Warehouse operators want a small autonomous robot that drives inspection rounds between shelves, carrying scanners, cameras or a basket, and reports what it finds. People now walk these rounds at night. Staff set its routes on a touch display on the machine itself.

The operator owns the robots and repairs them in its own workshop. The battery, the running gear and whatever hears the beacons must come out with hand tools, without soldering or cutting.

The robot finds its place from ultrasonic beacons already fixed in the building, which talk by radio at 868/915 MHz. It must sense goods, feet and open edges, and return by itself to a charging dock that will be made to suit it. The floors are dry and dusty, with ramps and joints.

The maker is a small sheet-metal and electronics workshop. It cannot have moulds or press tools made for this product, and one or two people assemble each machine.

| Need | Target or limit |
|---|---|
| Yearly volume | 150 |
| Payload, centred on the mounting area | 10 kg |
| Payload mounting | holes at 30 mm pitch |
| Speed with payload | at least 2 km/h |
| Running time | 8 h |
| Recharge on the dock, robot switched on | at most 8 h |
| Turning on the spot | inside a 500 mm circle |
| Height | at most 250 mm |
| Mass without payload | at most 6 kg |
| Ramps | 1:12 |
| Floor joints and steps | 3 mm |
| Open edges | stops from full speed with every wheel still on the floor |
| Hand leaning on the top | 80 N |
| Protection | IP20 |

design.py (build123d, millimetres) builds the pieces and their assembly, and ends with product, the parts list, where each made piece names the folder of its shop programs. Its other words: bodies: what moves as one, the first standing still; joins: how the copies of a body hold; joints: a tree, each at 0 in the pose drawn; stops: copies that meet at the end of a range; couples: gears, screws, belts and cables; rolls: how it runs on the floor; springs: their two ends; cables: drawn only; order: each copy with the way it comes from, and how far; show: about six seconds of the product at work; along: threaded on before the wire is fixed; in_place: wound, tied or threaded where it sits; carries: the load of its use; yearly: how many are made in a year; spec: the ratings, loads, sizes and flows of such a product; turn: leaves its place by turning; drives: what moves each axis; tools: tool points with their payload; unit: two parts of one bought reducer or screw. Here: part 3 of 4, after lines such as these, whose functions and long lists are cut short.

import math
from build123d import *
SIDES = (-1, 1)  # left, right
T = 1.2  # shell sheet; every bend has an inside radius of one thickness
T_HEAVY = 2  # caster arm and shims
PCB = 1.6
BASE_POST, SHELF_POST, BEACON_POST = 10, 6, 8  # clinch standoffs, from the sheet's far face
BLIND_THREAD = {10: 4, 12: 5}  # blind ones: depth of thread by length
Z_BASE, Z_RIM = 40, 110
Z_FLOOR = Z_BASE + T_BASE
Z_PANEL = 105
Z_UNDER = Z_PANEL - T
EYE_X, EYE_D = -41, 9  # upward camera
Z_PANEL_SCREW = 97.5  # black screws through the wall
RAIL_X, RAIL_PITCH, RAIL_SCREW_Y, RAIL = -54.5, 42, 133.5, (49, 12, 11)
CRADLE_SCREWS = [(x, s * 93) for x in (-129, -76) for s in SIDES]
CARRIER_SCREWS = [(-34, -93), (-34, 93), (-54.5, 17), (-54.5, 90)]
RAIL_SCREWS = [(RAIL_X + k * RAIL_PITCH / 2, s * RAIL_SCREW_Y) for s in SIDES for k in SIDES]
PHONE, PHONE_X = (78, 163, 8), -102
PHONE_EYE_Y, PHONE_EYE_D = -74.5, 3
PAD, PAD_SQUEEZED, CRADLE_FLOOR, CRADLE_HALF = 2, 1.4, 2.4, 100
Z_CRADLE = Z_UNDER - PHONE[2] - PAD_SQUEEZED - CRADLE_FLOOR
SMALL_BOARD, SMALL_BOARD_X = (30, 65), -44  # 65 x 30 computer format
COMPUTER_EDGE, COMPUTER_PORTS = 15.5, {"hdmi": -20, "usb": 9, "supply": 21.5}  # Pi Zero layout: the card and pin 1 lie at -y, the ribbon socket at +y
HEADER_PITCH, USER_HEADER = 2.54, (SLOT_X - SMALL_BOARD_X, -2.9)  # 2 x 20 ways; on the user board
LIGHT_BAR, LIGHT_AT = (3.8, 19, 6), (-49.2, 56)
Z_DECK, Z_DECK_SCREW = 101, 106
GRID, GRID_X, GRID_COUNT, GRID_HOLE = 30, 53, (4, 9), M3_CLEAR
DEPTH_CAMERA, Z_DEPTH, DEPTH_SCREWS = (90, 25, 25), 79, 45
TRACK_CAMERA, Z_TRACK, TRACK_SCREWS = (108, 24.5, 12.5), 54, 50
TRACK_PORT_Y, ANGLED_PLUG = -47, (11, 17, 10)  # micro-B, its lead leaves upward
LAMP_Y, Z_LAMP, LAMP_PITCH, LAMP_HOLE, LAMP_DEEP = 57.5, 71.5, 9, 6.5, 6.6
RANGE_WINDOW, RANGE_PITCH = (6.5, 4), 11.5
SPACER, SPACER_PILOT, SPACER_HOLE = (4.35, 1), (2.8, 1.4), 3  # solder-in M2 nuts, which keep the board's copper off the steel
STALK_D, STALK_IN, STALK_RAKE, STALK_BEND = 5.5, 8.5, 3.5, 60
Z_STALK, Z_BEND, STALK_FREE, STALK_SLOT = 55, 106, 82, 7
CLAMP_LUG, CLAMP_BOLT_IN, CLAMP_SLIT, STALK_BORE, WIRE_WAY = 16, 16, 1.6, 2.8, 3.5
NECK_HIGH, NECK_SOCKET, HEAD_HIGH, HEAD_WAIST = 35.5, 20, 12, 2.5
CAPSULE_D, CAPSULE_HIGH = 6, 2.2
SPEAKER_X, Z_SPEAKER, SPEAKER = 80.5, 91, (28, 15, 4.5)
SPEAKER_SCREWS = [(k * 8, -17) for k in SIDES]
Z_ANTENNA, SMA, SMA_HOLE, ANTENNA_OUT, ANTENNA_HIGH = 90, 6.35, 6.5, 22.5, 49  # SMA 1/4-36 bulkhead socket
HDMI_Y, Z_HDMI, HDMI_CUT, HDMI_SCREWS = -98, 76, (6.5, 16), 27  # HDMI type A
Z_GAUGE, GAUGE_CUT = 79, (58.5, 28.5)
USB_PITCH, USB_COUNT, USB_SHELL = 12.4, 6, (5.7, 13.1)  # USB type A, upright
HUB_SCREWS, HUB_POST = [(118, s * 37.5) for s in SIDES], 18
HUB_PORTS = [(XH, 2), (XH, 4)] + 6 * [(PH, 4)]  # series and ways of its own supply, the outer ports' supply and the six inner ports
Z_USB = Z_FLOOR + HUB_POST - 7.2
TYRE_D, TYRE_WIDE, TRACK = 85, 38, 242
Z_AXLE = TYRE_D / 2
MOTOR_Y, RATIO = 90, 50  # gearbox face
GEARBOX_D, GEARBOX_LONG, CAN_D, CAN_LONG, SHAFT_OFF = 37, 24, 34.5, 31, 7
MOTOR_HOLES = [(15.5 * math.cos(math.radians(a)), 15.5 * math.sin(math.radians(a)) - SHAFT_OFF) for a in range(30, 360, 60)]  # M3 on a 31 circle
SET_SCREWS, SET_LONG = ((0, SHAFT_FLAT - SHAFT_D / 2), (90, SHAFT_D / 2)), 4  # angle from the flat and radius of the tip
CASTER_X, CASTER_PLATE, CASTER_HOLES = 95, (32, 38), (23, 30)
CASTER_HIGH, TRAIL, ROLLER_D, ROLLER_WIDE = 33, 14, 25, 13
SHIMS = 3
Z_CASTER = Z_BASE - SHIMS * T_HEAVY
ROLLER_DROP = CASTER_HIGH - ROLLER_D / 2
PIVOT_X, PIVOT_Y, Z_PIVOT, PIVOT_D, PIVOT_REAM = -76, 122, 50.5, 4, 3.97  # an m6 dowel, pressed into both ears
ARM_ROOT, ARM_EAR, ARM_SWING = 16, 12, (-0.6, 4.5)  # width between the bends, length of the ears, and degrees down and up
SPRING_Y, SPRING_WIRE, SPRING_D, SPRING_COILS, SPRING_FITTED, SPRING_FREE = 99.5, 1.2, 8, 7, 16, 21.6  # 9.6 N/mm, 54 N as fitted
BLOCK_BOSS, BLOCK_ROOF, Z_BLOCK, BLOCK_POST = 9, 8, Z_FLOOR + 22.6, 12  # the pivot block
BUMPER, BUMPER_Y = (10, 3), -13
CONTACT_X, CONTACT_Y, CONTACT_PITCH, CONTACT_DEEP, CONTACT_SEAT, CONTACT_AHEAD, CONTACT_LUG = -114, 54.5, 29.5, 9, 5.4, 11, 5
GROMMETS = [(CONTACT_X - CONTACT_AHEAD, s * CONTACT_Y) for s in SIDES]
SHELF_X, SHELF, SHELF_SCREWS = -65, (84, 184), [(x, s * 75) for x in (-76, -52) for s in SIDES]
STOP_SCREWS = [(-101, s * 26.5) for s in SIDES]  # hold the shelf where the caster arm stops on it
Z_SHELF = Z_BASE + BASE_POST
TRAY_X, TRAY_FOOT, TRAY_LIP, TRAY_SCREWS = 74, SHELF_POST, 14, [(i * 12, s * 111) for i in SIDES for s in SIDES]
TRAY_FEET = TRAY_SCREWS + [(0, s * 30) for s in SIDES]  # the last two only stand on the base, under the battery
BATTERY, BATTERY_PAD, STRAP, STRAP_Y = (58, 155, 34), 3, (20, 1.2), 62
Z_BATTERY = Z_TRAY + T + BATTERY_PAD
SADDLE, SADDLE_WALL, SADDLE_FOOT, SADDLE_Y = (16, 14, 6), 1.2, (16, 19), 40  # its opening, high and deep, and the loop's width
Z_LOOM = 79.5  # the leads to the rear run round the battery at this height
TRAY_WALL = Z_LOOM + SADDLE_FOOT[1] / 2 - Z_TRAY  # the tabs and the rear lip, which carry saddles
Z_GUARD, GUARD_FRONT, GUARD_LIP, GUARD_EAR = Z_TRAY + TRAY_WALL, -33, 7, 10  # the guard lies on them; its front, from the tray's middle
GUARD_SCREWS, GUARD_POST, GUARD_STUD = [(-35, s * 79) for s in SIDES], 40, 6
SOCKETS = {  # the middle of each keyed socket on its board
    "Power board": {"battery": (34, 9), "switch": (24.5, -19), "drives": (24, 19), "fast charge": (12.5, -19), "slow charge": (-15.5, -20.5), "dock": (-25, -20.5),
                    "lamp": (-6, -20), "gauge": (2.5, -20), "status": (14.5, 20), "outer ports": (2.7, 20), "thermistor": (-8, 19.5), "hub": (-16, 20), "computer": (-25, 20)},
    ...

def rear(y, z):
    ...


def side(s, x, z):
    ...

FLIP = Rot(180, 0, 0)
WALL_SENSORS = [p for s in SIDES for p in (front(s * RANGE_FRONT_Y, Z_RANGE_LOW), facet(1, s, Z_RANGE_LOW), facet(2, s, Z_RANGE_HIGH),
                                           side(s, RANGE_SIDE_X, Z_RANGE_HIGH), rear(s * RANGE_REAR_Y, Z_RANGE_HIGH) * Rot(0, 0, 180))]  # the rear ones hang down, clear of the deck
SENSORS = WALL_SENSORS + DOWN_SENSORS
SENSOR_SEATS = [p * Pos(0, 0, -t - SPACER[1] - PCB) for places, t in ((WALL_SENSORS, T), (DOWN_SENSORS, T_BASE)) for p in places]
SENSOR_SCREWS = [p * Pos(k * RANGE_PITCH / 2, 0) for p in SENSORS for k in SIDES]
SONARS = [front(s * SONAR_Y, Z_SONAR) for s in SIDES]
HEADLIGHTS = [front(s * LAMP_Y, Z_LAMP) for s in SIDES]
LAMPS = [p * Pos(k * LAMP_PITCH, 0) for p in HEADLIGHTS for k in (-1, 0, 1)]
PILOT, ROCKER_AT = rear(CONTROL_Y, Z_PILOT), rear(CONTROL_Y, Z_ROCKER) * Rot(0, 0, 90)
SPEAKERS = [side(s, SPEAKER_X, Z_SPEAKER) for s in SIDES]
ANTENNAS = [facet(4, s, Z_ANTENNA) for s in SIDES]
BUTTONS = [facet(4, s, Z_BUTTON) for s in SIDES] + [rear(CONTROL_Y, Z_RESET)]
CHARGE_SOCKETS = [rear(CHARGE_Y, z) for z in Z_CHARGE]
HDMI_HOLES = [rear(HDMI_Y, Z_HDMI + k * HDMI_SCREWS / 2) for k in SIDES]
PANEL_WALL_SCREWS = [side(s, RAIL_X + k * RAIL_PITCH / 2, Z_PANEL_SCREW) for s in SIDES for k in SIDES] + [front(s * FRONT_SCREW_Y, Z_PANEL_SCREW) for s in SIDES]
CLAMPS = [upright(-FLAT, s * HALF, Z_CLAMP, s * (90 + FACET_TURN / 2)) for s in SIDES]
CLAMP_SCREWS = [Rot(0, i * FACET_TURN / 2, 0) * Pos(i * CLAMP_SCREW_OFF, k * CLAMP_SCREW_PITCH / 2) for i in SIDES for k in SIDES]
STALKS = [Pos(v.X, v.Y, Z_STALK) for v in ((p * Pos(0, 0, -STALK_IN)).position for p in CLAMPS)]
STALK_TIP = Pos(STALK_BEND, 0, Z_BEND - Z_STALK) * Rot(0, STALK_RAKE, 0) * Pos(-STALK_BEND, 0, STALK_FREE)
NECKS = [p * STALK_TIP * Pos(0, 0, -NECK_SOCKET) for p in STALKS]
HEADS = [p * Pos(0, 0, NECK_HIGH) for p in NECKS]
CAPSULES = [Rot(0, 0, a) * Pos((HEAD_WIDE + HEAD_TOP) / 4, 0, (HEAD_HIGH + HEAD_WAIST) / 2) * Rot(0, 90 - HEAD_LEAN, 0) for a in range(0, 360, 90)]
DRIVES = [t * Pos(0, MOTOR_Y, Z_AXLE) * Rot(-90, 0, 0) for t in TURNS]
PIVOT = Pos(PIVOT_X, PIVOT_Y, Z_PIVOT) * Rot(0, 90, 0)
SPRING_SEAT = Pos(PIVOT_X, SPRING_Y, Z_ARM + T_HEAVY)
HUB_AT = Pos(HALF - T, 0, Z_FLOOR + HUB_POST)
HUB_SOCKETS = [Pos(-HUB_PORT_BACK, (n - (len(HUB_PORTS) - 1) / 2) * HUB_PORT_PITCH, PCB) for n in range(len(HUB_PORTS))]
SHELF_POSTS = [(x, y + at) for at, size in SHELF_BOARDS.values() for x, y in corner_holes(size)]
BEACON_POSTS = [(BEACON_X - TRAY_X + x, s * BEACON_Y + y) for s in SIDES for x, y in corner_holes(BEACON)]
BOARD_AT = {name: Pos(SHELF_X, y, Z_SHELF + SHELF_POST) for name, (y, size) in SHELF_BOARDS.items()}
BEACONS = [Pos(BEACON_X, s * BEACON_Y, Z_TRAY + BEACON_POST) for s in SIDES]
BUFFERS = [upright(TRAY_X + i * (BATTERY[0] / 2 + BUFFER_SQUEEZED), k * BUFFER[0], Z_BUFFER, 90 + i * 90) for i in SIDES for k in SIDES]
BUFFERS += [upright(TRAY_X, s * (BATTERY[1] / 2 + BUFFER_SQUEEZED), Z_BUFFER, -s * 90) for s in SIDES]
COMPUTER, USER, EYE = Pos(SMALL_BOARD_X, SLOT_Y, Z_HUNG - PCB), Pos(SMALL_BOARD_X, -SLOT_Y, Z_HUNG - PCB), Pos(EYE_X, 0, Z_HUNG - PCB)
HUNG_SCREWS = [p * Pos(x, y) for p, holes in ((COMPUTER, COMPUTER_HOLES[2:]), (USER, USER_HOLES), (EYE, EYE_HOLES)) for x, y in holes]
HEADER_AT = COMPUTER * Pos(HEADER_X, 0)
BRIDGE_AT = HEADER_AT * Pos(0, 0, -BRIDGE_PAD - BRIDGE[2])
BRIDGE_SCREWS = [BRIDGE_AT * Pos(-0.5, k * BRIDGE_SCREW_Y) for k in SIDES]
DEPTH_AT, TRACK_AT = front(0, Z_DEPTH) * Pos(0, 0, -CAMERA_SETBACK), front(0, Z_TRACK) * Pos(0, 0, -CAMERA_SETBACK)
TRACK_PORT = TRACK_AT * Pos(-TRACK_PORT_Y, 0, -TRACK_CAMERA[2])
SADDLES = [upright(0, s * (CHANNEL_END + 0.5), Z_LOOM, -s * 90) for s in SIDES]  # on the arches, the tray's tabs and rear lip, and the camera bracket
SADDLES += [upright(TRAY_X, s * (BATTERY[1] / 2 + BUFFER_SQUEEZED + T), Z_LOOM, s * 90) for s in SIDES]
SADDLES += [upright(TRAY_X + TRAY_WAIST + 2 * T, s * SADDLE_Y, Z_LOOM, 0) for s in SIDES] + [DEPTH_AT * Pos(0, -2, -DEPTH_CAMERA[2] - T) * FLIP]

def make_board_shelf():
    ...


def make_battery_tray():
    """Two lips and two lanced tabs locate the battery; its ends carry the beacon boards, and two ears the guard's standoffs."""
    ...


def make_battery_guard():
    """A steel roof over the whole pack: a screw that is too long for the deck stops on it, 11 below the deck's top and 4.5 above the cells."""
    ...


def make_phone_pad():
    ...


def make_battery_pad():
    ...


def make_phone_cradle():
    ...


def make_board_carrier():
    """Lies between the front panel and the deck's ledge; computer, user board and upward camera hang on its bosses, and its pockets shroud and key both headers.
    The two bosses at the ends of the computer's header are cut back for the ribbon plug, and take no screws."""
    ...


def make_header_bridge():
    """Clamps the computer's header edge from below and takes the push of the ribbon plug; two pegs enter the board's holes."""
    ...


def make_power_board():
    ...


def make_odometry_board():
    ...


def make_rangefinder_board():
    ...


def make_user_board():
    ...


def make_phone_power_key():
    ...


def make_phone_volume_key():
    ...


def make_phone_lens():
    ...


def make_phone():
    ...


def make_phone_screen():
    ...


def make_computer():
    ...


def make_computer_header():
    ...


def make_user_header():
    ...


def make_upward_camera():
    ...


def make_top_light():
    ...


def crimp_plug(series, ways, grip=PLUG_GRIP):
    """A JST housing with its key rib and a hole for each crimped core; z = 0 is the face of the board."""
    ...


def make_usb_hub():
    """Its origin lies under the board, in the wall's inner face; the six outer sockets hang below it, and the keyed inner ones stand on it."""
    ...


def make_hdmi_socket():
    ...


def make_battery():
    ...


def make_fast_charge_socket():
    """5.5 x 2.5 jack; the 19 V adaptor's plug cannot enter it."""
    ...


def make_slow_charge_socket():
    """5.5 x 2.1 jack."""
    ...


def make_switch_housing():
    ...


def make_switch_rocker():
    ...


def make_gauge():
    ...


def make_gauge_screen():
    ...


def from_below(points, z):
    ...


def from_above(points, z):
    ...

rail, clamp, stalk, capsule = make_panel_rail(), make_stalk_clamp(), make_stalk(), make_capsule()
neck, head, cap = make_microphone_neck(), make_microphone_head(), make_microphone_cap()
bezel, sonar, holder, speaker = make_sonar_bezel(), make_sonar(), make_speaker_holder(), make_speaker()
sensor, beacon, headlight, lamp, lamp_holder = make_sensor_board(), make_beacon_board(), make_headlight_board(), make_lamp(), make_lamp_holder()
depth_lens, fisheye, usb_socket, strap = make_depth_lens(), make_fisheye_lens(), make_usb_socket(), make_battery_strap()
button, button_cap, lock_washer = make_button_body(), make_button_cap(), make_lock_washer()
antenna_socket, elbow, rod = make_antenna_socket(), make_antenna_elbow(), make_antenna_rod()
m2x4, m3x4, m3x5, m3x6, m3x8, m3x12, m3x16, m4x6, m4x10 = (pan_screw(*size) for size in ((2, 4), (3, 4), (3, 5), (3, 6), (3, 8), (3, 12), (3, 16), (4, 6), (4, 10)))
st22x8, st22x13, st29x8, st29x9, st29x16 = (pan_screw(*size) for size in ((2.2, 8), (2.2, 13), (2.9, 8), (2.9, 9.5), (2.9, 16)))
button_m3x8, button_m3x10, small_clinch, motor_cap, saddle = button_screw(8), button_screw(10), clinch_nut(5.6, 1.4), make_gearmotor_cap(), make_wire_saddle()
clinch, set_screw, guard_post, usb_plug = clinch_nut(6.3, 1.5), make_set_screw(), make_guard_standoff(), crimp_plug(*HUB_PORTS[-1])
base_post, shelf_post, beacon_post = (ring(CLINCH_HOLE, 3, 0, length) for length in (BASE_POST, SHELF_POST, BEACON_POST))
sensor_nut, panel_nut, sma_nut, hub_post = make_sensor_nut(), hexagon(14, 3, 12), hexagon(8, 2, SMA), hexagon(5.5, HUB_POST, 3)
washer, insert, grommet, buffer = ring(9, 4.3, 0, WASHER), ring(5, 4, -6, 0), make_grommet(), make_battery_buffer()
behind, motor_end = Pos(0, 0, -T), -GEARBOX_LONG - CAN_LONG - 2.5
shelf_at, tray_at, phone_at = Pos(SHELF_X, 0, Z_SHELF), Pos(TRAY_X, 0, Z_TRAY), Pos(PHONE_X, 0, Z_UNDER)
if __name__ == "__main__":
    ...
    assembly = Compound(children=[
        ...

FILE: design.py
        *[p * m2x4 for p in SENSOR_SCREWS[:2 * len(WALL_SENSORS)]],  # Sensor screw
        *[p * m2x4 for p in SENSOR_SCREWS[2 * len(WALL_SENSORS):]],  # Floor sensor screw
        *[p * Pos(k * RANGE_PITCH / 2, 0, PCB) * sensor_nut for p in SENSOR_SEATS for k in SIDES],  # Sensor nut
        *[p * bezel for p in SONARS],  # Sonar bezel
        *[p * Pos(0, 0, 1.5) * sonar for p in SONARS],  # Sonar
        *[p * lamp_holder for p in LAMPS + [PILOT]],  # Lamp holder
        *[p * Pos(0, 0, -LAMP_DEEP) * lamp for p in LAMPS],  # Headlight lamp
        *[p * Pos(0, 0, -LAMP_DEEP - PCB) * headlight for p in HEADLIGHTS],  # Headlight board
        PILOT * Pos(0, 0, -LAMP_DEEP) * lamp,  # Charge lamp-1
        *[p * behind * holder for p in SPEAKERS],  # Speaker holder
        *[p * behind * speaker for p in SPEAKERS],  # Speaker
        *[p * Pos(x, y, -T) * insert for p in SPEAKERS for x, y in SPEAKER_SCREWS],  # Speaker insert
        *[p * Pos(x, y) * m4x6 for p in SPEAKERS for x, y in SPEAKER_SCREWS],  # Speaker screw
        *[p * clamp for p in CLAMPS],  # Stalk clamp
        *[p * Pos(CLAMP_LUG / 2, 0, -CLAMP_BOLT_IN) * Rot(0, 90, 0) * st29x16 for p in CLAMPS],  # Pinch screw
        *[p * q * st22x8 for p in CLAMPS for q in CLAMP_SCREWS],  # Clamp screw
        *[p * stalk for p in STALKS],  # Stalk
        *[p * neck for p in NECKS],  # Microphone neck
        *[p * head for p in HEADS],  # Microphone head
        *[p * Pos(0, 0, HEAD_HIGH) * cap for p in HEADS],  # Microphone cap
        *[p * q * capsule for p in HEADS for q in CAPSULES],  # Microphone capsule
        *[p * antenna_socket for p in ANTENNAS],  # Antenna socket
        *[p * sma_nut for p in ANTENNAS],  # Antenna nut
        *[p * elbow for p in ANTENNAS],  # Antenna elbow
        *[p * Pos(0, 3.5, ANTENNA_OUT) * Rot(-90, 0, 0) * rod for p in ANTENNAS],  # Antenna rod
        *[p * button for p in BUTTONS],  # Button body
        *[p * button_cap for p in BUTTONS[:2]],  # Function button cap
        BUTTONS[2] * button_cap,  # Reset button cap-1
        *[p * behind * FLIP * panel_nut for p in BUTTONS],  # Button nut
        CHARGE_SOCKETS[0] * make_fast_charge_socket(),  # Fast charge socket-1
        CHARGE_SOCKETS[1] * make_slow_charge_socket(),  # Slow charge socket-1
        *[p * behind * FLIP * panel_nut for p in CHARGE_SOCKETS],  # Socket nut
        ROCKER_AT * make_switch_housing(),  # Main switch-1
        ROCKER_AT * make_switch_rocker(),  # Main switch rocker-1
        rear(0, Z_GAUGE) * make_gauge(),  # Battery gauge-1
        rear(0, Z_GAUGE) * Pos(0, -1, 1.8) * make_gauge_screen(),  # Gauge screen-1
        rear(HDMI_Y, Z_HDMI) * behind * make_hdmi_socket(),  # HDMI socket-1
        *[p * m3x6 for p in HDMI_HOLES],  # HDMI screw
        HUB_AT * make_usb_hub(),  # USB hub-1
        HUB_AT * HUB_SOCKETS[0] * crimp_plug(*HUB_PORTS[0]),  # Hub supply plug-1
        HUB_AT * HUB_SOCKETS[1] * crimp_plug(*HUB_PORTS[1]),  # Port supply plug-1
        *[HUB_AT * p * usb_plug for p in HUB_SOCKETS[2:]],  # Inner port plug
        *[rear((k - (USB_COUNT - 1) / 2) * USB_PITCH, Z_USB) * Pos(0, 0, -T - 0.1) * usb_socket for k in range(USB_COUNT)],  # USB socket
        *[p * hub_post for p in from_above(HUB_SCREWS, Z_FLOOR)],  # Hub standoff
        *[p * m3x6 for p in from_below(HUB_SCREWS, Z_BASE) + from_above(HUB_SCREWS, Z_FLOOR + HUB_POST + PCB)],  # Standoff screw
        shelf_at * make_board_shelf(),  # Board shelf-1
        *[shelf_at * p * shelf_post for p in from_above(SHELF_POSTS, 0)],  # Shelf standoff
        *[p * m3x6 for p in from_above(SHELF_SCREWS, Z_SHELF + T)],  # Shelf screw
        *[p * m3x4 for p in from_above(STOP_SCREWS, Z_SHELF + T)],  # Stop screw
        BOARD_AT["Power board"] * make_power_board(),  # Power board-1
        BOARD_AT["Odometry board"] * make_odometry_board(),  # Odometry board-1
        BOARD_AT["Rangefinder board"] * make_rangefinder_board(),  # Rangefinder board-1
        *[shelf_at * p * m3x6 for p in from_above(SHELF_POSTS, SHELF_POST + PCB)],  # Board screw
        tray_at * make_battery_tray(),  # Battery tray-1
        *[tray_at * p * shelf_post for p in from_below(TRAY_FEET, T)],  # Tray foot
        *[Pos(TRAY_X, 0) * p * m3x6 for p in from_below(TRAY_SCREWS, Z_BASE)],  # Tray screw
        *[tray_at * p * beacon_post for p in from_above(BEACON_POSTS, 0)],  # Beacon standoff
        *[p * beacon for p in BEACONS],  # Beacon board
        *[tray_at * p * m3x6 for p in from_above(BEACON_POSTS, BEACON_POST + PCB)],  # Beacon screw
        tray_at * Pos(0, 0, T) * make_battery_pad(),  # Battery pad-1
        *[p * buffer for p in BUFFERS],  # Battery buffer
        *[p * saddle for p in SADDLES],  # Wire saddle
        Pos(TRAY_X, 0, Z_BATTERY) * make_battery(),  # Battery-1
        *[tray_at * Pos(0, s * STRAP_Y) * strap for s in SIDES],  # Battery strap
        *[tray_at * p * clinch for p in from_above(GUARD_SCREWS, T)],  # Guard nut
        *[tray_at * p * guard_post for p in from_above(GUARD_SCREWS, TRAY_WALL - GUARD_POST)],  # Guard standoff
        Pos(TRAY_X, 0, Z_GUARD) * make_battery_guard(),  # Battery guard-1
        *[tray_at * p * m3x6 for p in from_above(GUARD_SCREWS, TRAY_WALL + T)],  # Guard screw
        *[side(s, RAIL_X, Z_PANEL_SCREW) * rail for s in SIDES],  # Panel rail
        *[p * st29x8 for p in PANEL_WALL_SCREWS[:4]],  # Rail screw
        *[p * st29x9 for p in PANEL_WALL_SCREWS[4:]],  # Cradle screw
        *[p * st22x8 for p in from_above(CRADLE_SCREWS + CARRIER_SCREWS + RAIL_SCREWS, Z_PANEL)],  # Panel screw
        Pos(0, 0, Z_CRADLE) * make_phone_cradle(),  # Phone cradle-1
        Pos(PHONE_X, 0, Z_CRADLE + CRADLE_FLOOR) * make_phone_pad(),  # Phone pad-1
        phone_at * make_phone(),  # Phone-1
        phone_at * make_phone_screen(),  # Phone screen-1
        phone_at * make_phone_power_key(),  # Phone power key-1
        phone_at * make_phone_volume_key(),  # Phone volume key-1
        phone_at * Pos(0, PHONE_EYE_Y) * make_phone_lens(),  # Phone lens-1
        Pos(0, 0, Z_UNDER) * make_board_carrier(),  # Board carrier-1
        COMPUTER * make_computer(),  # Computer-1
        HEADER_AT * Pos(0, 0, PCB) * make_computer_header(),  # Computer header-1
        BRIDGE_AT * make_header_bridge(),  # Header bridge-1
        *[p * FLIP * st22x13 for p in BRIDGE_SCREWS],  # Bridge screw
        USER * make_user_board(),  # User board-1
        USER * Pos(*USER_HEADER, PCB) * make_user_header(),  # User header-1
        EYE * make_upward_camera(),  # Upward camera-1
        Pos(*LIGHT_AT, Z_UNDER) * make_top_light(),  # Top light-1
        *[p * FLIP * st22x8 for p in HUNG_SCREWS],  # Carrier screw
    ])


# ---------------------------------------------------------------- Product

def named(piece, *numbers):
    """Copies 1 to n of a piece, or those from the first number to the second."""
    first, last = (1, *numbers)[-2:]
    return [f"{piece}-{n}" for n in range(first, last + 1)]


def xyz(v):
    return [round(c, 2) + 0.0 for c in v]


def outward(place):
    return [round(c, 4) + 0.0 for c in place.z_axis.direction]


def inward(place):
    return [-c + 0.0 for c in outward(place)]


def made(name, material, finish):
    return {name: {"folder": name.lower().replace(" ", "_"), "material": material, "finish": finish}}


def bought(name, material, finish, grams, threads=None):
    return {"bought": name, "material": material, "finish": finish, "grams": grams, **({"threads": threads} if threads else {})}


def thread(male, d, pitch, start, end, places=((0, 0),)):
    return [{"male": male, "d": d, "pitch": pitch, "from": [x, y, start], "to": [x, y, end]} for x, y in places]


def put(copies, way=None, travel=20):
    step = {"put": [copies] if isinstance(copies, str) else copies}
    return {**step, "from": list(way), "travel": travel} if way else step


def each(piece, places, way, travel=12, first=1):
    """One step for each direction in which copies of a piece go in."""
    steps = {}
    for n, place in enumerate(places, first):
        steps.setdefault(tuple(way(place)), []).append(f"{piece}-{n}")
    return [put(copies, direction, travel) for direction, copies in steps.items()]


def group(name, *steps):
    return {"group": name, "steps": list(steps)}


ABOVE, BELOW, AHEAD, ASTERN, RIGHT = (0, 0, 1), (0, 0, -1), (-1, 0, 0), (1, 0, 0), (0, 1, 0)
RAKED = outward(STALK_TIP)
SHELL, BLACK, STEEL = "#55565a paint", "black plastic", "steel DC01"
GEARMOTOR = "spur gearbox 50:1 on a 37 mm brushed motor with capped Hall encoder, 12 V, 200 rpm, 0.55 N m, 2.1 N m at 5.5 A stall, output in two ball bearings for 75 N radial"
WHEEL = "robot wheel 85 x 38, studded tyre, 12 mm hexagon"
CASTER = f"swivel castor, top plate 38 x 32, 25 x 13 rubber, {CASTER_HIGH} high, 10 kg"
DEPTH, TRACKING = "stereo depth camera 90 x 25 x 25, USB, 5 V 2 W", "stereo tracking camera 108 x 24.5 x 12.5, USB, 5 V 1.5 W"
SMARTPHONE, ZERO = "smartphone 6.5 inch with touch display and its own cell, USB, charges at 5 V 5 W", "single-board computer 65 x 30, 1 GHz, 512 MB, Wi-Fi, 40-pin header, 5 V 1 W"
HUB, GAUGE = "USB 2.0 hub module, 6 inner ports on JST PH sockets, one of them upstream, and 6 outer type A on a supply of their own, each switched and current-limited, 5 V 1 W", "battery gauge, snap-in panel module 61 x 33, 8 to 30 V 0.1 W"
BUTTON = "panel push button 12 mm, momentary, domed, 1 A"
ROCKER = "snap-in rocker switch with red rocker, 21 x 15, 1-pole, 12 V 10 A"
ANTENNA, BULKHEAD, CONTACT = "stub antenna 868/915 MHz, right-angle SMA plug", "SMA bulkhead socket with nut, 50 ohm", "spring contact connector, 3 fingers with 3.5 mm of travel on a carrier, 6 A"
MADE = [
    *[(name, STEEL, SHELL) for name in ("Base", "Front wall", "Rear wall", "Front panel", "Deck", "Panel ledge")],
    *[(name, STEEL, "zinc steel") for name in ("Motor bracket", "Camera bracket", "Board shelf", "Battery tray", "Battery guard", "Caster shim")],
    ("Caster arm", "structural steel S355", "zinc steel"), ("Pivot block", "PA12", BLACK),
    ("Hub", "brass C360", "brass"), ("Caster spring", "spring steel", "steel"), *[(name, "foam", "black foam") for name in ("Phone pad", "Battery pad", "Battery buffer")],
    *[(name, "PETG", BLACK) for name in ("Wheel arch", "Phone cradle", "Board carrier", "Header bridge", "Panel rail", "Stalk clamp", "Speaker holder", "Guide cup", "Contact block", "Glide")],
    ("Sonar bezel", "PA12", "#2c2c2e plastic"), ("Microphone neck", "resin", "#2c2c2e plastic"), ("Microphone head", "resin", "#f26a1b plastic"), ("Microphone cap", "resin", "#2c2c2e plastic"),
    *[(name + " board", "FR4", "green") for name in ("Power", "Odometry", "Rangefinder", "Beacon", "User", "Headlight")], ("Sensor board", "FR4", "black"),
]
STANDARD = {
    "CLINCH M3": ("Base nut", "Bracket nut", "Foot nut", "Arm nut", "Guard nut"), f"STANDOFF M3x{BASE_POST}": ("Base standoff",), f"STANDOFF M3x{BEACON_POST}": ("Beacon standoff",),
    f"STANDOFF M3x{SHELF_POST}": ("Shelf standoff", "Spring pilot", "Tray foot"), f"ISO2338 {PIVOT_D}x{ARM_ROOT + 4 * T_HEAVY}": ("Pivot pin",), "FOOT {}x{}".format(*BUMPER): ("Arm bumper",),
    "ISO7045 M2x4": ("Sensor screw", "Floor sensor screw"), "ISO7045 M3x4": ("Camera screw", "Stop screw"), "ISO7045 M3x5": ("Caster screw",),
    "ISO7045 M3x8": ("Deck screw", "Bracket screw"), "ISO7045 M3x12": ("Rear caster screw",), "ISO7045 M3x16": ("Block screw",),
    "ISO7045 M3x6": ("Guard screw", "Motor screw", "HDMI screw", "Standoff screw", "Shelf screw", "Board screw", "Tray screw", "Beacon screw"),
    "ISO7380 M3x8": ("Cup screw",), "ISO7380 M3x10": ("Contact screw",), "ISO7045 M4x6": ("Speaker screw",), "ISO7045 M4x10": ("Wheel screw",),
    f"ISO4026 M3x{SET_LONG}": ("Set screw",), "ISO7089 M4": ("Wheel washer",), "INSERT M4x6": ("Speaker insert",),
    "TAPPING 2.2x8": ("Arch screw", "Clamp screw", "Panel screw", "Carrier screw"), "TAPPING 2.2x13": ("Bridge screw",),
    "TAPPING 2.9x8": ("Rail screw", "Glide screw"), "TAPPING 2.9x9.5": ("Cradle screw",), "TAPPING 2.9x16": ("Pinch screw",),
}
BLACKENED = ("Arch screw", "Clamp screw", "Panel screw", "Rail screw", "Cradle screw", "HDMI screw", "Contact screw", "Cup screw", "Tray screw", "Standoff screw", "Floor sensor screw")
HANDS = (("left", 1, -1), ("right", 2, 1))
ENDS = (("front", 1, -1), ("rear", 2, 1))
BASE_POSTS = named("Base standoff", 4) + named("Stop standoff", 2) + named("Block standoff", 2)
HUB_PLUGS = ["Hub supply plug-1", "Port supply plug-1", *named("Inner port plug", 6)]
PHONE_PARTS = [f"Phone {part}-1" for part in ("screen", "power key", "volume key", "lens")]


# The ways of all cables

def port(board, name, z, dx=0, dy=0, copy=None):
    """From a keyed socket straight up to the height z."""
    x, y = SOCKETS[board + " board"][name]
    at = ((BOARD_AT[board + " board"] if copy is None else copy) * Pos(x + dx, y + dy, PCB)).position
    return [at, (at.X, at.Y, z)]


def tail(place, deep, reach, z=None, x=0, y=0):
    """From a terminal so deep behind the wall's face straight inward, then up or down to the height z."""
    at, corner = ((place * Pos(x, y, -depth)).position for depth in (deep, deep + reach))
    return [at, corner] + ([(corner.X, corner.Y, z)] if z else [])


def straight(at, way, reach):
    return [Vector(at), Vector(at) + Vector(way) * reach]


LANE, LOOM_Y, LOOM_X = (3, 2.9), 89.4, 114.5  # the loom has four columns of five lanes; its middle beside and behind the battery
FAN_Y = SADDLE_Y - 4  # past the rear saddles the leads fan out to the hub


def level(row):
    return Z_LOOM + (row - 3) * LANE[1]


def loom(s, column, row, start, end=None, across=None, shift=0):
    """One lane of side s, aft from x = start: to x = end, or round the battery's corner to y = across. Column 1 is the innermost, row 1 the lowest."""
    out, z = (column - 2.5) * LANE[0] + shift, level(row)
    y, x = s * (LOOM_Y + out), LOOM_X + out
    return [(start, y, z), (end, y, z)] if across is None else [(start, y, z), (x, y, z), (x, across, z)]


def hub_port(n, row, way=0):
    """From a way of the nth plug on the hub, counted from the plug's middle, up to a row of the loom."""
    pitch, *sizes, mated = HUB_PORTS[n - 1][0]
    at = (HUB_AT * HUB_SOCKETS[n - 1] * Pos(way * pitch, 0, mated - 1)).position
    return [at, (at.X, at.Y, level(row) + 1)]


def motor_tail(n, x, reach, z):
    """From the block on the motor's tail toward the other motor, then up to the height z."""
    return tail(DRIVES[n - 1], GEARBOX_LONG + CAN_LONG + 10.5, reach, z, x, -SHAFT_OFF - 11)


def behind_cameras(lane, z):
    """Through the saddle on the camera bracket, from left to right."""
    return [(SADDLES[-1].position.X + 2 * lane + 1, y, z) for y in (-14, 14)]


def sensor_tail(n, reach, z=None):
    return tail(SENSOR_SEATS[n - 1], 0, reach, z, *SOCKETS["Sensor board"]["link"])


def computer_port(name, reach):
    return straight((COMPUTER * Pos(COMPUTER_EDGE, COMPUTER_PORTS[name], PCB + 1.4)).position, ASTERN, reach)


def up_the_stalk(n):
    foot = STALKS[n - 1].position
    knee = Z_BEND + STALK_BEND * math.tan(math.radians(STALK_RAKE / 2))
    return [(HEADS[n - 1] * Pos(0, 0, HEAD_HIGH / 2 + 1)).position, (foot.X, foot.Y, knee), (foot.X, foot.Y, Z_FLOOR + 3)]


def lead(d, colour, start, end, *between):
    """A cable from one terminal to the other; its corners are rounded to four diameters, or as far as their legs allow."""
    corners = [Vector(c) for c in (*start, *between, *end[::-1])]
    legs = [b - a for a, b in zip(corners, corners[1:])]
    ways = [leg.normalized() for leg in legs]
    halves = [math.radians(u.get_angle(v)) / 2 for u, v in zip(ways, ways[1:])]
    backs = [0, *[max(4 * d * math.tan(half), 1) for half in halves], 0]
    room = [min(1, (leg.length - 0.5) / max(a + b, 1)) for leg, a, b in zip(legs, backs, backs[1:])]
    through = [(corners[0], ways[0])]
    for k, (u, v, half) in enumerate(zip(ways, ways[1:], halves), 1):
        back = backs[k] * min(room[k - 1], room[k])
        crown = corners[k] + (v - u) * back / (2 + 2 * math.cos(half))
        through += [(corners[k] - u * back, u), (crown, (u + v).normalized()), (corners[k] + v * back, v)]
    through.append((corners[-1], ways[-1]))
    return {"d": d, "finish": colour + " plastic", "through": [["chassis", xyz(at), [round(c, 3) + 0.0 for c in way]] for at, way in through]}


POLES = ((-1, "red"), (1, "black"))
CABLES = [
    # Supply. Nothing crosses the battery: its own lead goes straight forward, and all else passes round it in the saddles
    *[lead(2.4, colour, straight((TRAY_X - BATTERY[0] / 2, -44 + 2.5 * k, 76), AHEAD, 20), port("Power", "battery", 84, dy=2.5 * k), (2, -54 + 2.5 * k, 76), (-14, -58 + 2.5 * k, 84)) for k, colour in POLES],
    lead(1.6, "white", straight((TRAY_X - BATTERY[0] / 2, -37, 74), AHEAD, 20), port("Power", "thermistor", 71), (-20, -41, 70), (-62, -41, 70)),
    *[lead(2.2, "red", port("Power", "switch", 83 + 1.5 * k, dx=-2.5 * k), tail(ROCKER_AT, 20, 12, x=3.5 + 3.5 * k), *loom(-1, 1.5 + k / 2, 2, -16, 100)) for k in SIDES],
    *[lead(2.2, colour, port("Power", "drives", 83 - 1.5 * k, dx=2 * k), port("Odometry", "supply", 83 - 1.5 * k, dy=-2.5 * k)) for k, colour in POLES],
    *[lead(1.8, colour, port("Power", "fast charge", 83 + k, dx=1.5 * k), tail(CHARGE_SOCKETS[0], 18.5, 11, y=2.5 * k), *loom(-1, 1.5 + k / 2, 3, -30, across=56)) for k, colour in POLES],
    *[lead(1.4, colour, port("Power", "slow charge", level(5), dx=k), tail(CHARGE_SOCKETS[1], 18.5, 9, y=2.5 * k), *loom(-1, 1, 5, -60, across=56, shift=0.75 * k)) for k, colour in POLES],
    lead(1.6, "red", straight((*GROMMETS[0], Z_BASE - CONTACT_SEAT), ABOVE, 20), port("Power", "dock", 72, dx=-1), (-114, -74, 72)),
    lead(1.6, "black", straight((*GROMMETS[1], Z_BASE - CONTACT_SEAT), ABOVE, 37), port("Power", "dock", 74, dx=1), (-108, 49, 71), *behind_cameras(3, 71)[::-1], (-106, -60, 74)),
    *[lead(1, colour, port("Power", "lamp", level(5), dx=-0.75 * k), tail(PILOT, LAMP_DEEP + 3, 10, y=k * HEADER_PITCH / 2), *loom(-1, 3, 5, -50, 95, shift=0.6 * k)) for k, colour in POLES],
    *[lead(1, colour, port("Power", "gauge", level(4), dx=k), tail(rear(0, Z_GAUGE), 11.5, 7, x=-k, y=10), *loom(-1, 4, 4, -45, across=-FAN_Y, shift=0.6 * k), (121 + 0.6 * k, -28, 89)) for k, colour in POLES],
    *[lead(1.5, colour, port("Power", "hub", 76, dx=1.25 * k), hub_port(1, 3, k / 2), *loom(-1, 4, 3, -57, across=-FAN_Y, shift=0.75 * k)) for k, colour in POLES],
    *[lead(1.4, colour, port("Power", "outer ports", 81 + k, dx=2.5 * k + 1.25 * i), hub_port(2, 2.5 - k / 2, k + i / 2), *loom(-1, 3, 2.5 - k / 2, -46, across=-FAN_Y, shift=0.75 * i))
      for k, colour in POLES for i in SIDES],
    lead(1.6, "grey", port("Power", "status", 72), port("Odometry", "status", 72)),
    # Drives, lights, sound and keys
    *[lead(1.8, colour, motor_tail(n, s * (3 + 1.5 * k), 12, 82 + k), port("Odometry", f"motor {n}", 82 + k, dy=2 * k)) for hand, n, s in HANDS for k, colour in POLES],
    *[lead(2, "grey", motor_tail(n, -3 * s, 9, 76), port("Odometry", f"encoder {n}", 76)) for hand, n, s in HANDS],
    *[lead(0.9, colour, tail(HEADLIGHTS[n - 1], LAMP_DEEP + PCB, 21 + k, 71, -k / 2, SOCKETS["Headlight board"]["link"][1]), port("Odometry", f"headlight {n}", 71, dy=k)) for hand, n, s in HANDS for k, colour in POLES],
    *[lead(1, colour, port("Odometry", f"speaker {n}", 78, dx=0.75 * k), tail(SPEAKERS[n - 1], T + SPEAKER[2] + 0.6, 10, x=-2.5 * k * s), *loom(s, 4, 5, -44, 44, shift=0.6 * k)) for hand, n, s in HANDS for k, colour in POLES],
    *[lead(1.6, "green", port("Odometry", f"button {n}", 78), tail(BUTTONS[n - 1], 17, 8, level(2)), *loom(s, 4, 2, -42, 92)) for hand, n, s in HANDS],
    lead(1.6, "red", port("Odometry", "reset", 78), tail(BUTTONS[2], 17, 12), *loom(-1, 2, 1, -40, 100)),
    lead(2, "grey", port("Rangefinder", "link", 72), port("Odometry", "rangefinders", 74)),
    # Position beacons; the capsules' wires are spliced to the microphone lead inside the potted head
    *[lead(2, "grey", port("Odometry", f"beacon {n}", 76), port("Beacon", "link", level(1), copy=BEACONS[n - 1]), *loom(s, 1, 1, -50, 46)) for hand, n, s in HANDS],
    *[lead(1.2, "black", port("Beacon", "antenna", 66, copy=BEACONS[n - 1]), tail(ANTENNAS[n - 1], 10, 7)) for hand, n, s in HANDS],
    *[lead(1.6, "black", up_the_stalk(n), port("Beacon", "microphone", 70, copy=BEACONS[n - 1]), (-104, s * 104, Z_FLOOR + 3), (-100, s * 98, 71), *loom(s, 4, 1, -70, 44)) for hand, n, s in HANDS],
    *[lead(0.4, colour, *[[(p * q * Pos(0, 0.4 * k, -deep)).position] for deep in (CAPSULE_HIGH, CAPSULE_HIGH + 3.4)]) for p in HEADS for q in CAPSULES for k, colour in POLES],
    *[lead(1, colour, tail(SONARS[n - 1], 16.5, 8, x=5 * k), port("Beacon", "sonar", 76, dy=k, copy=BEACONS[n - 1]), *loom(s, 3, 1, -100, 45, shift=0.6 * k)) for hand, n, s in HANDS for k, colour in POLES],
    # Rangefinders: the left ones go to the board's inner row, the right ones to its outer row
    lead(1.4, "blue", sensor_tail(1, 26), port("Rangefinder", "sensor 1", 86), *behind_cameras(1, 83)),
    lead(1.4, "blue", sensor_tail(2, 12), port("Rangefinder", "sensor 2", 86), *behind_cameras(2, 83)),
    lead(1.4, "blue", sensor_tail(3, 12), port("Rangefinder", "sensor 3", 86), (-108, -108, 86), *behind_cameras(3, 83)),
    lead(1.4, "blue", sensor_tail(4, 12), port("Rangefinder", "sensor 4", 82), (-103, -108, 86), *behind_cameras(4, 83)),
    lead(1.4, "blue", sensor_tail(11, 34), port("Rangefinder", "sensor 5", 82), (-104, -70, 80), *behind_cameras(5, 83)),
    lead(1.4, "blue", port("Rangefinder", "sensor 6", 77), sensor_tail(5, 14), (-38, -10, 88), *loom(-1, 2, 4, -40, 104)),
    lead(1.4, "blue", sensor_tail(6, 22), port("Rangefinder", "sensor 7", 74)),
    lead(1.4, "blue", sensor_tail(7, 12), port("Rangefinder", "sensor 8", 74)),
    lead(1.4, "blue", sensor_tail(8, 12), port("Rangefinder", "sensor 9", 76)),
    lead(1.4, "blue", sensor_tail(9, 12), port("Rangefinder", "sensor 10", 76)),
    lead(1.4, "blue", sensor_tail(12, 26), port("Rangefinder", "sensor 11", 71), (-90, 100, 70)),
    lead(1.4, "blue", port("Rangefinder", "sensor 12", level(5)), sensor_tail(10, 14), *loom(1, 3, 5, -25, 104)),
    # USB. The units' own leads are cut to length at the hub's end, and their four cores crimped into its PH plugs, the screen with the ground.
    # At the other end each moulded plug has 30 of straight room, but for the tracking camera's angled one
    lead(3, "black", straight((TRACK_PORT * Pos(0, ANGLED_PLUG[1] - 5, -ANGLED_PLUG[2] / 2)).position, ABOVE, 16), hub_port(3, 4), *loom(-1, 3, 4, -75, across=-FAN_Y)),
    lead(3, "black", tail(DEPTH_AT, DEPTH_CAMERA[2], 40, x=-38), hub_port(6, 4), *loom(1, 3, 4, -30, across=FAN_Y)),
    lead(2.4, "black", port("Odometry", "usb", 73), hub_port(7, 3), *loom(1, 3, 3, -46, across=FAN_Y)),
    lead(2.4, "black", port("Rangefinder", "usb", level(2)), hub_port(8, 2), *loom(1, 3, 2, -19, across=FAN_Y + 1)),
    # What hangs under the front panel. Each lead has a loop that lets the panel rise 110 while it is plugged in
    lead(3, "black", straight((PHONE_X, PHONE[1] / 2 - 6, Z_UNDER - PHONE[2] / 2), RIGHT, 46), hub_port(5, 4), (-112, 114, 54), (-108, 89, 54), *loom(1, 2, 4, -100, across=FAN_Y)),
    lead(3, "black", computer_port("usb", 53), hub_port(4, 5), (24, -76, 92), (38, -88, 88), *loom(-1, 2, 5, 56, across=-FAN_Y)),
    lead(4, "black", computer_port("hdmi", 46), tail(rear(HDMI_Y, Z_HDMI), T + 22, 10), (17, -80, 92), (34, -94, 89), *loom(-1, 4, 5, 52, 86)),
    lead(2.4, "black", computer_port("supply", 40), port("Power", "computer", 78), (11, 58, 86), (11, -28, 86), (-30, -38, 78)),
    *[lead(2, "grey", straight((USER * Pos(SMALL_BOARD[0] / 2 - 1, 4 * k, -2.5)).position, ASTERN, 34 - 2 * k), port("Odometry", "user", 76, dx=-4 * k), (3 - 2 * k, 5 - 2 * k, 86)) for k in SIDES],
    *[lead(0.9, colour, straight((LIGHT_AT[0], LIGHT_AT[1] - 6 + k, Z_UNDER - LIGHT_BAR[2]), BELOW, 3.2), port("Odometry", "top light", 73, dy=k),
           (-20, 50 + k, 95), (k, 50 + k, 89), (k, 8 - k, 89)) for k, colour in POLES],
    # The camera's ribbon, 150 long, leaves the computer's far end, doubles back under it, and is folded square into the camera's socket
    lead(0.3, "white", straight((COMPUTER * Pos(0, SMALL_BOARD[1] / 2, PCB + 0.6)).position, RIGHT, 5), straight((EYE * Pos(11.5, 0, -1.5)).position, ASTERN, 6),
         (SMALL_BOARD_X, 90.5, 86.5), (SMALL_BOARD_X, 50, 84), (SMALL_BOARD_X, 0, 86), (EYE_X + 17.5, 0, 86)),
]

product = {
    "name": "Autonomous inspection robot with ultrasonic positioning",
    "yearly": 150,
    "pieces": {
        **{name: entry for piece in MADE for name, entry in made(*piece).items()},

        **{name: {"bought": size, **({"finish": "blackened steel"} if name in BLACKENED else {})} for size, names in STANDARD.items() for name in names},
        "Gearmotor case": bought(GEARMOTOR, "steel", "zinc steel", 150, thread(False, 3, 0.5, 0, -5, MOTOR_HOLES)),
        "Gearmotor shaft": bought(GEARMOTOR, "steel", "steel", 8),
        "Gearmotor rotor": bought(GEARMOTOR, "steel", "copper", 42),
        "Gearmotor encoder": bought(GEARMOTOR, "FR4", "green plastic", 5),
        "Gearmotor cap": bought(GEARMOTOR, "ABS", BLACK, 2.5),
        "Rim": bought(WHEEL, "ABS", "#1f7be0 plastic", 19),
        "Tyre": bought(WHEEL, "rubber", "black rubber", 32),
        "Tyre insert": bought(WHEEL, "foam", "grey foam", 3),
        "Lock washer": bought("spring lock washer M4, DIN 127 B, 4.1 x 7.6 x 0.9", "steel", "zinc steel", 0.2),
        "Deck nut": bought("miniature self-clinching nut M3, 5.6 x 1.4, for a 4.2 hole 3.7 or more from an edge", "stainless steel 304", "steel", 0.25, thread(False, 3, 0.5, 1.4, -0.9)),
        "Sensor nut": bought("solder-in spacer nut M2, 4.35 x 1, with a pilot for a 3 mm hole, tinned", "steel", "tin", 0.12, thread(False, 2, 0.4, SPACER[1], -SPACER_PILOT[1])),
        "Wire saddle": bought("self-adhesive wire saddle, opening 16 x 14, nylon", "PA6", "white plastic", 0.9),
        "Caster plate": bought(CASTER, "steel", "zinc steel", 16),
        "Caster fork": bought(CASTER, "steel", "zinc steel", 14),
        "Caster roller": bought(CASTER, "rubber", "#b4b6b0 plastic", 6),
        "Grommet": bought("rubber grommet for a 5 mm hole, 5 x 3, 1.5 mm panel", "rubber", "black rubber", 0.19),
        "Contact carrier": bought(CONTACT, "FR4", "green plastic", 0.6),
        "Contact springs": bought(CONTACT, "phosphor bronze", "gold", 0.6),
        "Depth camera": bought(DEPTH, "aluminium", "aluminium", 62, thread(False, 3, 0.5, -DEPTH_CAMERA[2], 4 - DEPTH_CAMERA[2], [(k * DEPTH_SCREWS / 2, 0) for k in SIDES])),
        "Depth camera front": bought(DEPTH, "PC", BLACK, 8),
        "Depth lens": bought(DEPTH, "glass", "#56607a plastic", 0.5),
        "Tracking camera": bought(TRACKING, "aluminium", "aluminium", 46, thread(False, 3, 0.5, -TRACK_CAMERA[2], 4 - TRACK_CAMERA[2], [(k * TRACK_SCREWS / 2, 0) for k in SIDES])),
        "Tracking camera front": bought(TRACKING, "PC", BLACK, 7),
        "Fisheye lens": bought(TRACKING, "glass", "#b9bcc2 plastic", 1),
        "Tracking camera plug": bought(TRACKING, "PVC", BLACK, 3),
        "Sonar": bought("ultrasonic transducer 16 mm, 40 kHz, 20 V", "aluminium", BLACK, 2.5),
        "Lamp holder": bought("LED holder clip 5 mm, for a 6.5 hole", "PA6", BLACK, 0.1),
        "Headlight lamp": bought("LED lamp 5 mm, white, 20 mA", "epoxy", "clear", 0.3),
        "Charge lamp": bought("LED lamp 5 mm, red, 10 mA", "epoxy", "red plastic", 0.3),
        "Top light": bought("LED light bar 19 x 3.8, red, 8 V 20 mA", "epoxy", "#f0452c plastic", 0.8),
        "Speaker": bought("small loudspeaker 28 x 15 x 4.5, 8 ohm, 1 W", "ABS", BLACK, 3.5),
        "Stalk": bought("gooseneck 5.5 mm x 137, bore 2.8, plain ends, black sleeve", "steel", BLACK, 12),
        "Microphone capsule": bought("ultrasonic microphone capsule 6 x 2.2 with IP67 membrane, solder pads", "aluminium", "#26282c plastic", 0.2),
        "Antenna socket": bought(BULKHEAD, "brass", "gold", 3, thread(True, SMA, 0.706, -T, 8.5)),
        "Antenna nut": bought(BULKHEAD, "brass", "gold", 0.5, thread(False, SMA, 0.706, 0, 2)),
        "Antenna elbow": bought(ANTENNA, "brass", "gold", 5, thread(False, SMA, 0.706, 4, 8.5)),
        "Antenna rod": bought(ANTENNA, "TPE", BLACK, 3),
        "Button body": bought(BUTTON, "PA6", BLACK, 3, thread(True, 12, 0.75, 0, -9)),
        "Function button cap": bought(BUTTON, "PA6", "#2fa864 plastic", 0.8),
        "Reset button cap": bought(BUTTON, "PA6", "#d42a2a plastic", 0.8),
        "Button nut": bought(BUTTON, "brass", "nickel", 1.1, thread(False, 12, 0.75, 0, 3)),
        "Fast charge socket": bought("two-pole charging jack 5.5 x 2.5 with M12 neck, 24 V 5 A", "PA6-GF30", BLACK, 2.6, thread(True, 12, 1, 0, -14)),
        "Slow charge socket": bought("two-pole charging jack 5.5 x 2.1 with M12 neck, 24 V 3 A", "PA6-GF30", BLACK, 2.6, thread(True, 12, 1, 0, -14)),
        "Socket nut": bought("panel nut M12 x 1, 14 across flats, 3 high", "brass", "nickel", 1.4, thread(False, 12, 1, 0, 3)),
        "Main switch": bought(ROCKER, "PA6", BLACK, 3),
        "Main switch rocker": bought(ROCKER, "PA6", "#d42a2a plastic", 1),
        "Battery gauge": bought(GAUGE, "ABS", BLACK, 18),
        "Gauge screen": bought(GAUGE, "acrylic", "#3a4cf0 plastic", 2),
        "HDMI socket": bought("HDMI type A panel socket on a lead", "PVC", BLACK, 9, thread(False, 3, 0.5, 0, -6, [(0, k * HDMI_SCREWS / 2) for k in SIDES])),
        "USB hub": bought(HUB, "FR4", "green plastic", 11),
        "USB socket": bought(HUB, "steel", "nickel", 2),
        "Hub supply plug": bought("crimp plug JST XHP-2 with contacts, 3 A", "PA6", "white plastic", 0.3),
        "Port supply plug": bought("crimp plug JST XHP-4 with contacts, 3 A each", "PA6", "white plastic", 0.5),
        "Inner port plug": bought("crimp plug JST PHR-4 with contacts, 2 A", "PA6", "white plastic", 0.3),
        **{name: bought(f"closed-end clinch standoff M3, {length} long, for a 4.2 hole, steel", "zinc steel", SHELL, grams, thread(False, 3, 0.5, length, length - BLIND_THREAD[length]))
           for name, length, grams in (("Stop standoff", BASE_POST, 0.94), ("Block standoff", BLOCK_POST, 1.11))},
        "Guard standoff": bought(f"male-female hexagon standoff M3 x {GUARD_POST} + {GUARD_STUD}, 5.5 across flats, brass", "brass", "brass", 8.91,
                                 thread(True, 3, 0.5, -0.75, -GUARD_STUD) + thread(False, 3, 0.5, GUARD_POST, GUARD_POST - GUARD_STUD)),
        "Hub standoff": bought(f"hexagon standoff M3 x {HUB_POST}, female-female, 5.5 across flats, brass", "brass", "brass", 3, thread(False, 3, 0.5, 0, HUB_POST / 2) + thread(False, 3, 0.5, HUB_POST, HUB_POST / 2)),
        "Battery": bought("lithium polymer battery pack 3S 11.1 V 9000 mAh, 100 Wh, with protection board, balancer and a 10k B3950 thermistor between its cells on a lead of its own", "lithium polymer", "#23262c plastic", 600),
        "Battery strap": bought("hook-and-loop strap 20 x 250", "fabric", "black fabric", 5),
        "Phone": bought(SMARTPHONE, "PC", "#14183a plastic", 150),
        "Phone screen": bought(SMARTPHONE, "glass", "#bcc6d2 plastic", 27),
        "Phone power key": bought(SMARTPHONE, "PC", "#c8382e plastic", 0.1),
        "Phone volume key": bought(SMARTPHONE, "PC", "#2c2c2e plastic", 0.1),
        "Phone lens": bought(SMARTPHONE, "glass", "#56607a plastic", 0.05),
        "Computer": bought(ZERO, "FR4", "green plastic", 9),
        "Computer header": bought(ZERO, "brass", "gold", 3),
        "User header": bought("pin header 2 x 20, 2.54 mm, with solder tails", "PBT-GF30", BLACK, 3),
        "Upward camera": bought("camera module 25 x 24, 5 megapixel, ribbon socket, 3.3 V 0.3 W", "FR4", BLACK, 3),
    },
    "bodies": {
        "chassis": ["Base-1"],
        **{f"{hand} wheel": [f"{piece}-{n}" for piece in ("Gearmotor shaft", "Hub", "Rim", "Tyre", "Tyre insert", "Wheel washer", "Lock washer", "Wheel screw")] + named("Set screw", 2 * n - 1, 2 * n)
           for hand, n, s in HANDS},
        **{f"{hand} rotor": [f"Gearmotor rotor-{n}"] for hand, n, s in HANDS},
        "caster arm": ["Caster arm-1", "Arm bumper-1", "Spring pilot-1", "Pivot pin-1", "Caster plate-1", *named("Arm nut", 4), *named("Caster screw", 4)],
        **{f"{end} fork": [f"Caster fork-{n}"] for end, n, k in ENDS},
        **{f"{end} roller": [f"Caster roller-{n}"] for end, n, k in ENDS},
    },
    "joins": [
        # TIG: stitches inside along the base, and the two corner seams, which are ground flush
        ["Front wall-1", "Base-1", "weld"], ["Rear wall-1", "Base-1", "weld"], ["Rear wall-1", "Front wall-1", "weld"],
        # Six spot welds, dressed on the deck's top before it is coated
        ["Panel ledge-1", "Deck-1", "weld"],
        ["Pivot pin-1", "Caster arm-1", "press"], ["Arm bumper-1", "Caster arm-1", "glue"],
        # The hub's plugs hold by friction in their sockets
        *[[copy, "USB hub-1", "press"] for copy in HUB_PLUGS],
        *[[copy, sheet, "press"] for sheet, copies in (
            ("Base-1", named("Base nut", 6) + BASE_POSTS), ("Deck-1", named("Deck nut", 12)), ("Caster arm-1", named("Arm nut", 4) + ["Spring pilot-1"]),
            ("Motor bracket-1", named("Bracket nut", 4)), ("Motor bracket-2", named("Bracket nut", 5, 8)), ("Camera bracket-1", named("Foot nut", 5)),
            ("Board shelf-1", named("Shelf standoff", 12)), ("Battery tray-1", named("Tray foot", len(TRAY_FEET)) + named("Beacon standoff", 8) + named("Guard nut", 2)),
            ("Speaker holder-1", named("Speaker insert", 2)), ("Speaker holder-2", named("Speaker insert", 3, 4))) for copy in copies],
        *[[f"{a}-{n}", f"{b}-{n}", how] for n in (1, 2) for a, b, how in (
            ("Stalk", "Stalk clamp", "clamp"), ("Microphone neck", "Stalk", "glue"), ("Microphone head", "Microphone neck", "glue"),
            ("Microphone cap", "Microphone head", "glue"), ("Sonar", "Sonar bezel", "glue"), ("Speaker", "Speaker holder", "glue"), ("Contact carrier", "Contact block", "glue"))],
        *[[f"Microphone capsule-{n + 1}", f"Microphone head-{n // 4 + 1}", "glue"] for n in range(8)],
        *[[copy, "Base-1", "snap"] for copy in named("Grommet", 2)],
        *[[copy, "Battery tray-1", "glue"] for copy in named("Battery buffer", len(BUFFERS))],
        *[[copy, seat, "glue"] for copy, seat in zip(named("Wire saddle", len(SADDLES)), named("Wheel arch", 2) + 4 * ["Battery tray-1"] + ["Camera bracket-1"])],
        *[[f"Sensor nut-{n + 1}", f"Sensor board-{n // 2 + 1}", "solder"] for n in range(len(SENSOR_SCREWS))],
        *[[copy, "Front wall-1", "glue"] for copy in named("Sonar bezel", 2)],
        *[[copy, "Front wall-1", "snap"] for copy in named("Lamp holder", 6)],
        *[[copy, "Rear wall-1", "snap"] for copy in ("Lamp holder-7", "Main switch-1", "Battery gauge-1")],
        *[[copy, f"Lamp holder-{n}", "press"] for n, copy in enumerate(named("Headlight lamp", 6) + ["Charge lamp-1"], 1)],
        *[[f"Headlight lamp-{n + 1}", f"Headlight board-{n // 3 + 1}", "solder"] for n in range(6)],
        ["User header-1", "User board-1", "solder"], ["Top light-1", "Board carrier-1", "glue"], ["Battery pad-1", "Battery tray-1", "glue"], ["Phone pad-1", "Phone cradle-1", "glue"],
        # These come fitted to their units
        ["Computer header-1", "Computer-1", "solder"], ["Gauge screen-1", "Battery gauge-1", "glue"], ["Phone screen-1", "Phone-1", "glue"], ["Phone lens-1", "Phone-1", "glue"],
        *[[copy, other, "tie"] for copy in named("Battery strap", 2) for other in ("Battery-1", "Battery tray-1")],
    ],
    "joints": [
        *[{"name": f"{hand} wheel", "type": "hinge", "on": "chassis", "moves": f"{hand} wheel", "at": [0, s * TRACK / 2, Z_AXLE], "axis": [0, -1, 0]} for hand, n, s in HANDS],
        *[{"name": f"{hand} rotor", "type": "hinge", "on": "chassis", "moves": f"{hand} rotor", "at": [0, s * (MOTOR_Y - GEARBOX_LONG), Z_AXLE + SHAFT_OFF], "axis": [0, -1, 0]} for hand, n, s in HANDS],
        {"name": "caster arm", "type": "hinge", "on": "chassis", "moves": "caster arm", "at": xyz(PIVOT.position), "axis": [-1, 0, 0], "range": list(ARM_SWING)},
        *[{"name": f"{end} swivel", "type": "hinge", "on": on, "moves": f"{end} fork", "at": [k * CASTER_X, 0, Z_CASTER - 5], "axis": [0, 0, 1]} for (end, n, k), on in zip(ENDS, ("caster arm", "chassis"))],
        *[{"name": f"{end} roller", "type": "hinge", "on": f"{end} fork", "moves": f"{end} roller", "at": [k * CASTER_X + TRAIL, 0, Z_CASTER - ROLLER_DROP], "axis": [0, -1, 0]} for end, n, k in ENDS],
    ],
    "stops": [{"joint": "caster arm", "at": at, "between": pair} for at, pair in zip(ARM_SWING, (["Caster arm-1", "Base-1"], ["Arm bumper-1", "Board shelf-1"]))],
    "springs": [{"copy": "Caster spring-1", "from": ["caster arm", xyz(SPRING_SEAT.position)], "to": ["chassis", xyz((SPRING_SEAT * Pos(0, 0, SPRING_FITTED)).position)]}],
    "couples": [{"follows": f"{hand} rotor", "drive": f"{hand} wheel", "ratio": RATIO, "between": [f"Gearmotor rotor-{n}", f"Gearmotor shaft-{n}"], "unit": True} for hand, n, s in HANDS],
    # 147 rpm under load is 2.35 km/h; each bridge's 3 A limit sets the peak, 52 N at the floor for both wheels. It brakes by shorting the motor.
    # Empty, each roller carries 11 N and the tyres 28; in reverse the tyres carry 20 N, and 15 or more at the foot of a 1:12 ramp or on a 7 mm edge.
    # Laden they carry 78 N; they grip with 0.7 of their load. Going forward it stays on its rear roller up to 3.6 m/s2, so it brakes at 3 and stops
    # in 71 from full speed; in reverse the tyres allow 1.8 m/s2. A harder stop dips the nose against the caster's spring, until the front glides touch the floor.
    "drives": [{"joint": f"{hand} wheel", "by": [f"Gearmotor case-{n}", f"Gearmotor rotor-{n}"], "rated": 0.55, "peak": 1.1, "speed": 880, "brake": False} for hand, n, s in HANDS],
    "rolls": {"along": [-1, 0, 0], "wheels": [[f"{hand} wheel", f"Tyre-{n}"] for hand, n, s in HANDS] + [[f"{end} roller", f"Caster roller-{n}"] for end, n, k in ENDS]},
    "tools": [{"on": "Deck-1", "at": [GRID_X, 0, Z_DECK], "payload_kg": 10}],
    "carries": [{"on": ["Deck-1"], "newtons": 98}],
    # Rails
    #   12 V, 10 A: the 3S pack (9 to 12.6 V) through a 10 A blade fuse and the main switch, which cuts both drives and all else but the charging inputs.
    #               Its thin branches have fuses of their own: gauge 0.2 A, lights 0.2 A, user board 2 A.
    #   Charging: the small jack and the dock contacts (19 V) feed the power board's 3 A charger, each through a diode; it draws nothing from the pack.
    #             It charges only while the thermistor between the pack's cells reads 2 to 39 C, and not at all if that lead is open or shorted.
    #             The 5 A jack takes a 12.6 V charger, through a 6.3 A fuse, a switch that stays open above 13 V or if reversed, and an ideal diode.
    #   5 V, 3 A: converter on the power board, for the computer and the hub's inner ports, 2.2 A with the phone charging.
    #   5 V, 5 A: a second one there, for the six outer USB ports alone, 0.5 A each.
    #   5 V, 3 A: converter on the odometry board, for audio, buzzer, beacons, rangefinder board and user header.
    #   3.3 V: a regulator each on the odometry, rangefinder, beacon and user boards, and a low-noise one for each microphone amplifier.
    #   No plug on the power board enters a socket of another voltage: pack XT30, switch NV, drives VH, 5 A charger Micro-Fit, 19 V MicroClasp,
    #   5 V XH, gauge PH, lamp ZH, thermistor GH.
    #   Both 40-pin headers have 5 V, 3.3 V and ground on the same pins. The user's 12 V, 1.1 A has a keyed outlet of its own in the left slot.
    # Drivers and inputs
    #   Motors: a MOSFET bridge each on the odometry board, held to 3 A by a shunt in the motor's own line. Two 0.75 mm2 wires and a 10 A plug each,
    #           which also bear the 5.5 A of stall and braking. Each gate has a driver of its own, which turns it on 1 to 2 microseconds after
    #           its partner is turned off. The Hall encoders go to the controller's timers, four cores each.
    #   Reset button: holds the odometry controller in reset; both bridges then short their motors, and the user's switched output opens.
    #   Function buttons: its port pins. Two cores each. Dock contact and charger state: its port pins, three cores from the power board.
    #   Headlights and top light: a low-side transistor each. Speakers: a PAM8302. All on the odometry board, two cores each.
    #   Twelve rangefinders: two I2C switches on the rangefinder board, four cores each.
    #   Microphones, sonar and antenna of each side: its beacon board, by a screened lead, a pair and a coaxial lead.
    #   Both front cameras, phone, computer, odometry board and rangefinder board: the hub's six inner ports, the computer's being the upstream one.
    #   Upward camera: the computer, by a ribbon.
    #   The cameras work out pose and depth themselves; the computer takes the pose and 480 x 270 of depth at 6 frames a second, 1.6 MB/s.
    "cables": CABLES,
    # Set screws, motor screws and the sensors' screws go in with thread locker
    # Service: the deck is tipped up at its rear and drawn aft, and lays the battery's plug and the fuse open; the guard over the pack has two screws.
    # The front panel then lifts 30, slides aft off the stalks and rises on the loops of its leads. A microphone is changed with its stalk, clamp and lead,
    # by four screws and one plug. With its set screws eased and its bracket unscrewed, a motor slides 30 inward and lifts out through the deck's opening,
    # and its wheel drops out below. Casters are changed from below.
    "order": [
        put("Base-1"),
        put(named("Base nut", 6), ABOVE),
        put(BASE_POSTS, BELOW),
        put("Front wall-1", (-1, -1, 0)),
        put("Rear wall-1", (1, 1, 0)),
        put(named("Grommet", 2), BELOW),
        put(named("Glide", 4), BELOW),
        put(named("Glide screw", 4), ABOVE),
        group("cameras",
              put("Camera bracket-1"),
              put(named("Foot nut", 5), ABOVE, 5),
              put(["Tracking camera-1", "Tracking camera front-1", *named("Fisheye lens", 2), "Tracking camera plug-1"], AHEAD),
              put(["Depth camera-1", "Depth camera front-1", *named("Depth lens", 4)], AHEAD),
              put(named("Camera screw", 4), ASTERN, 6)),
        put("@cameras", ABOVE, 75),
        put(named("Contact block", 2), BELOW),
        put(named("Contact screw", 4), BELOW),
        *[put([f"Contact carrier-{n}", f"Contact springs-{n}"], BELOW) for n in (1, 2)],
        group("caster arm",
              put("Caster arm-1"),
              put(named("Arm nut", 4), ABOVE, 5),
              put("Spring pilot-1", BELOW),
              put("Arm bumper-1", ABOVE, 5),
              put("Caster spring-1", ABOVE),
              put("Pivot block-1", ABOVE, 25),
              put("Pivot pin-1", AHEAD, 25)),
        put("@caster arm", ABOVE, 80),
        put(named("Block screw", 2), ABOVE),
        put("Guide cup-1", BELOW),
        put(named("Cup screw", 3), BELOW),
        *[put(copy, BELOW) for copy in named("Caster shim", SHIMS)],
        *[put([f"Caster plate-{n}", f"Caster fork-{n}", f"Caster roller-{n}"], BELOW, 25) for n in (1, 2)],
        put(named("Caster screw", 4) + named("Rear caster screw", 4), BELOW),
        *[step for n, place in reversed(list(enumerate(SENSORS, 1))) for step in (
            group(f"sensor {n}", put(f"Sensor board-{n}"), put(named("Sensor nut", 2 * n - 1, 2 * n), outward(place), 4)),
            put(f"@sensor {n}", inward(place), 6 if n <= len(WALL_SENSORS) else 75))],
        *each("Sensor screw", SENSOR_SCREWS[:2 * len(WALL_SENSORS)], outward),
        put(named("Floor sensor screw", 4), BELOW),
        put(named("Sonar bezel", 2), AHEAD),
        put(named("Sonar", 2), ASTERN),
        *each("Lamp holder", LAMPS + [PILOT], outward),
        *[step for n in (1, 2) for step in (
            group(f"headlight {n}", put(f"Headlight board-{n}"), put(named("Headlight lamp", 3 * n - 2, 3 * n), AHEAD)),
            put(f"@headlight {n}", ASTERN, 10))],
        put("Charge lamp-1", AHEAD, 12),
        *each("Antenna socket", ANTENNAS, inward),
        *each("Antenna nut", ANTENNAS, outward),
        *[step for n, (place, cap) in enumerate(zip(BUTTONS, named("Function button cap", 2) + ["Reset button cap-1"]), 1) for step in (
            put([f"Button body-{n}", cap], outward(place)), put(f"Button nut-{n}", inward(place), 18))],
        *[step for n, rate in enumerate(("Fast", "Slow"), 1) for step in (put(f"{rate} charge socket-1", ASTERN), put(f"Socket nut-{n}", AHEAD))],
        put(["Main switch-1", "Main switch rocker-1"], ASTERN, 25),
        put("HDMI socket-1", AHEAD, 10),
        put(named("HDMI screw", 2), ASTERN),
        put(named("Hub standoff", 2), ABOVE),
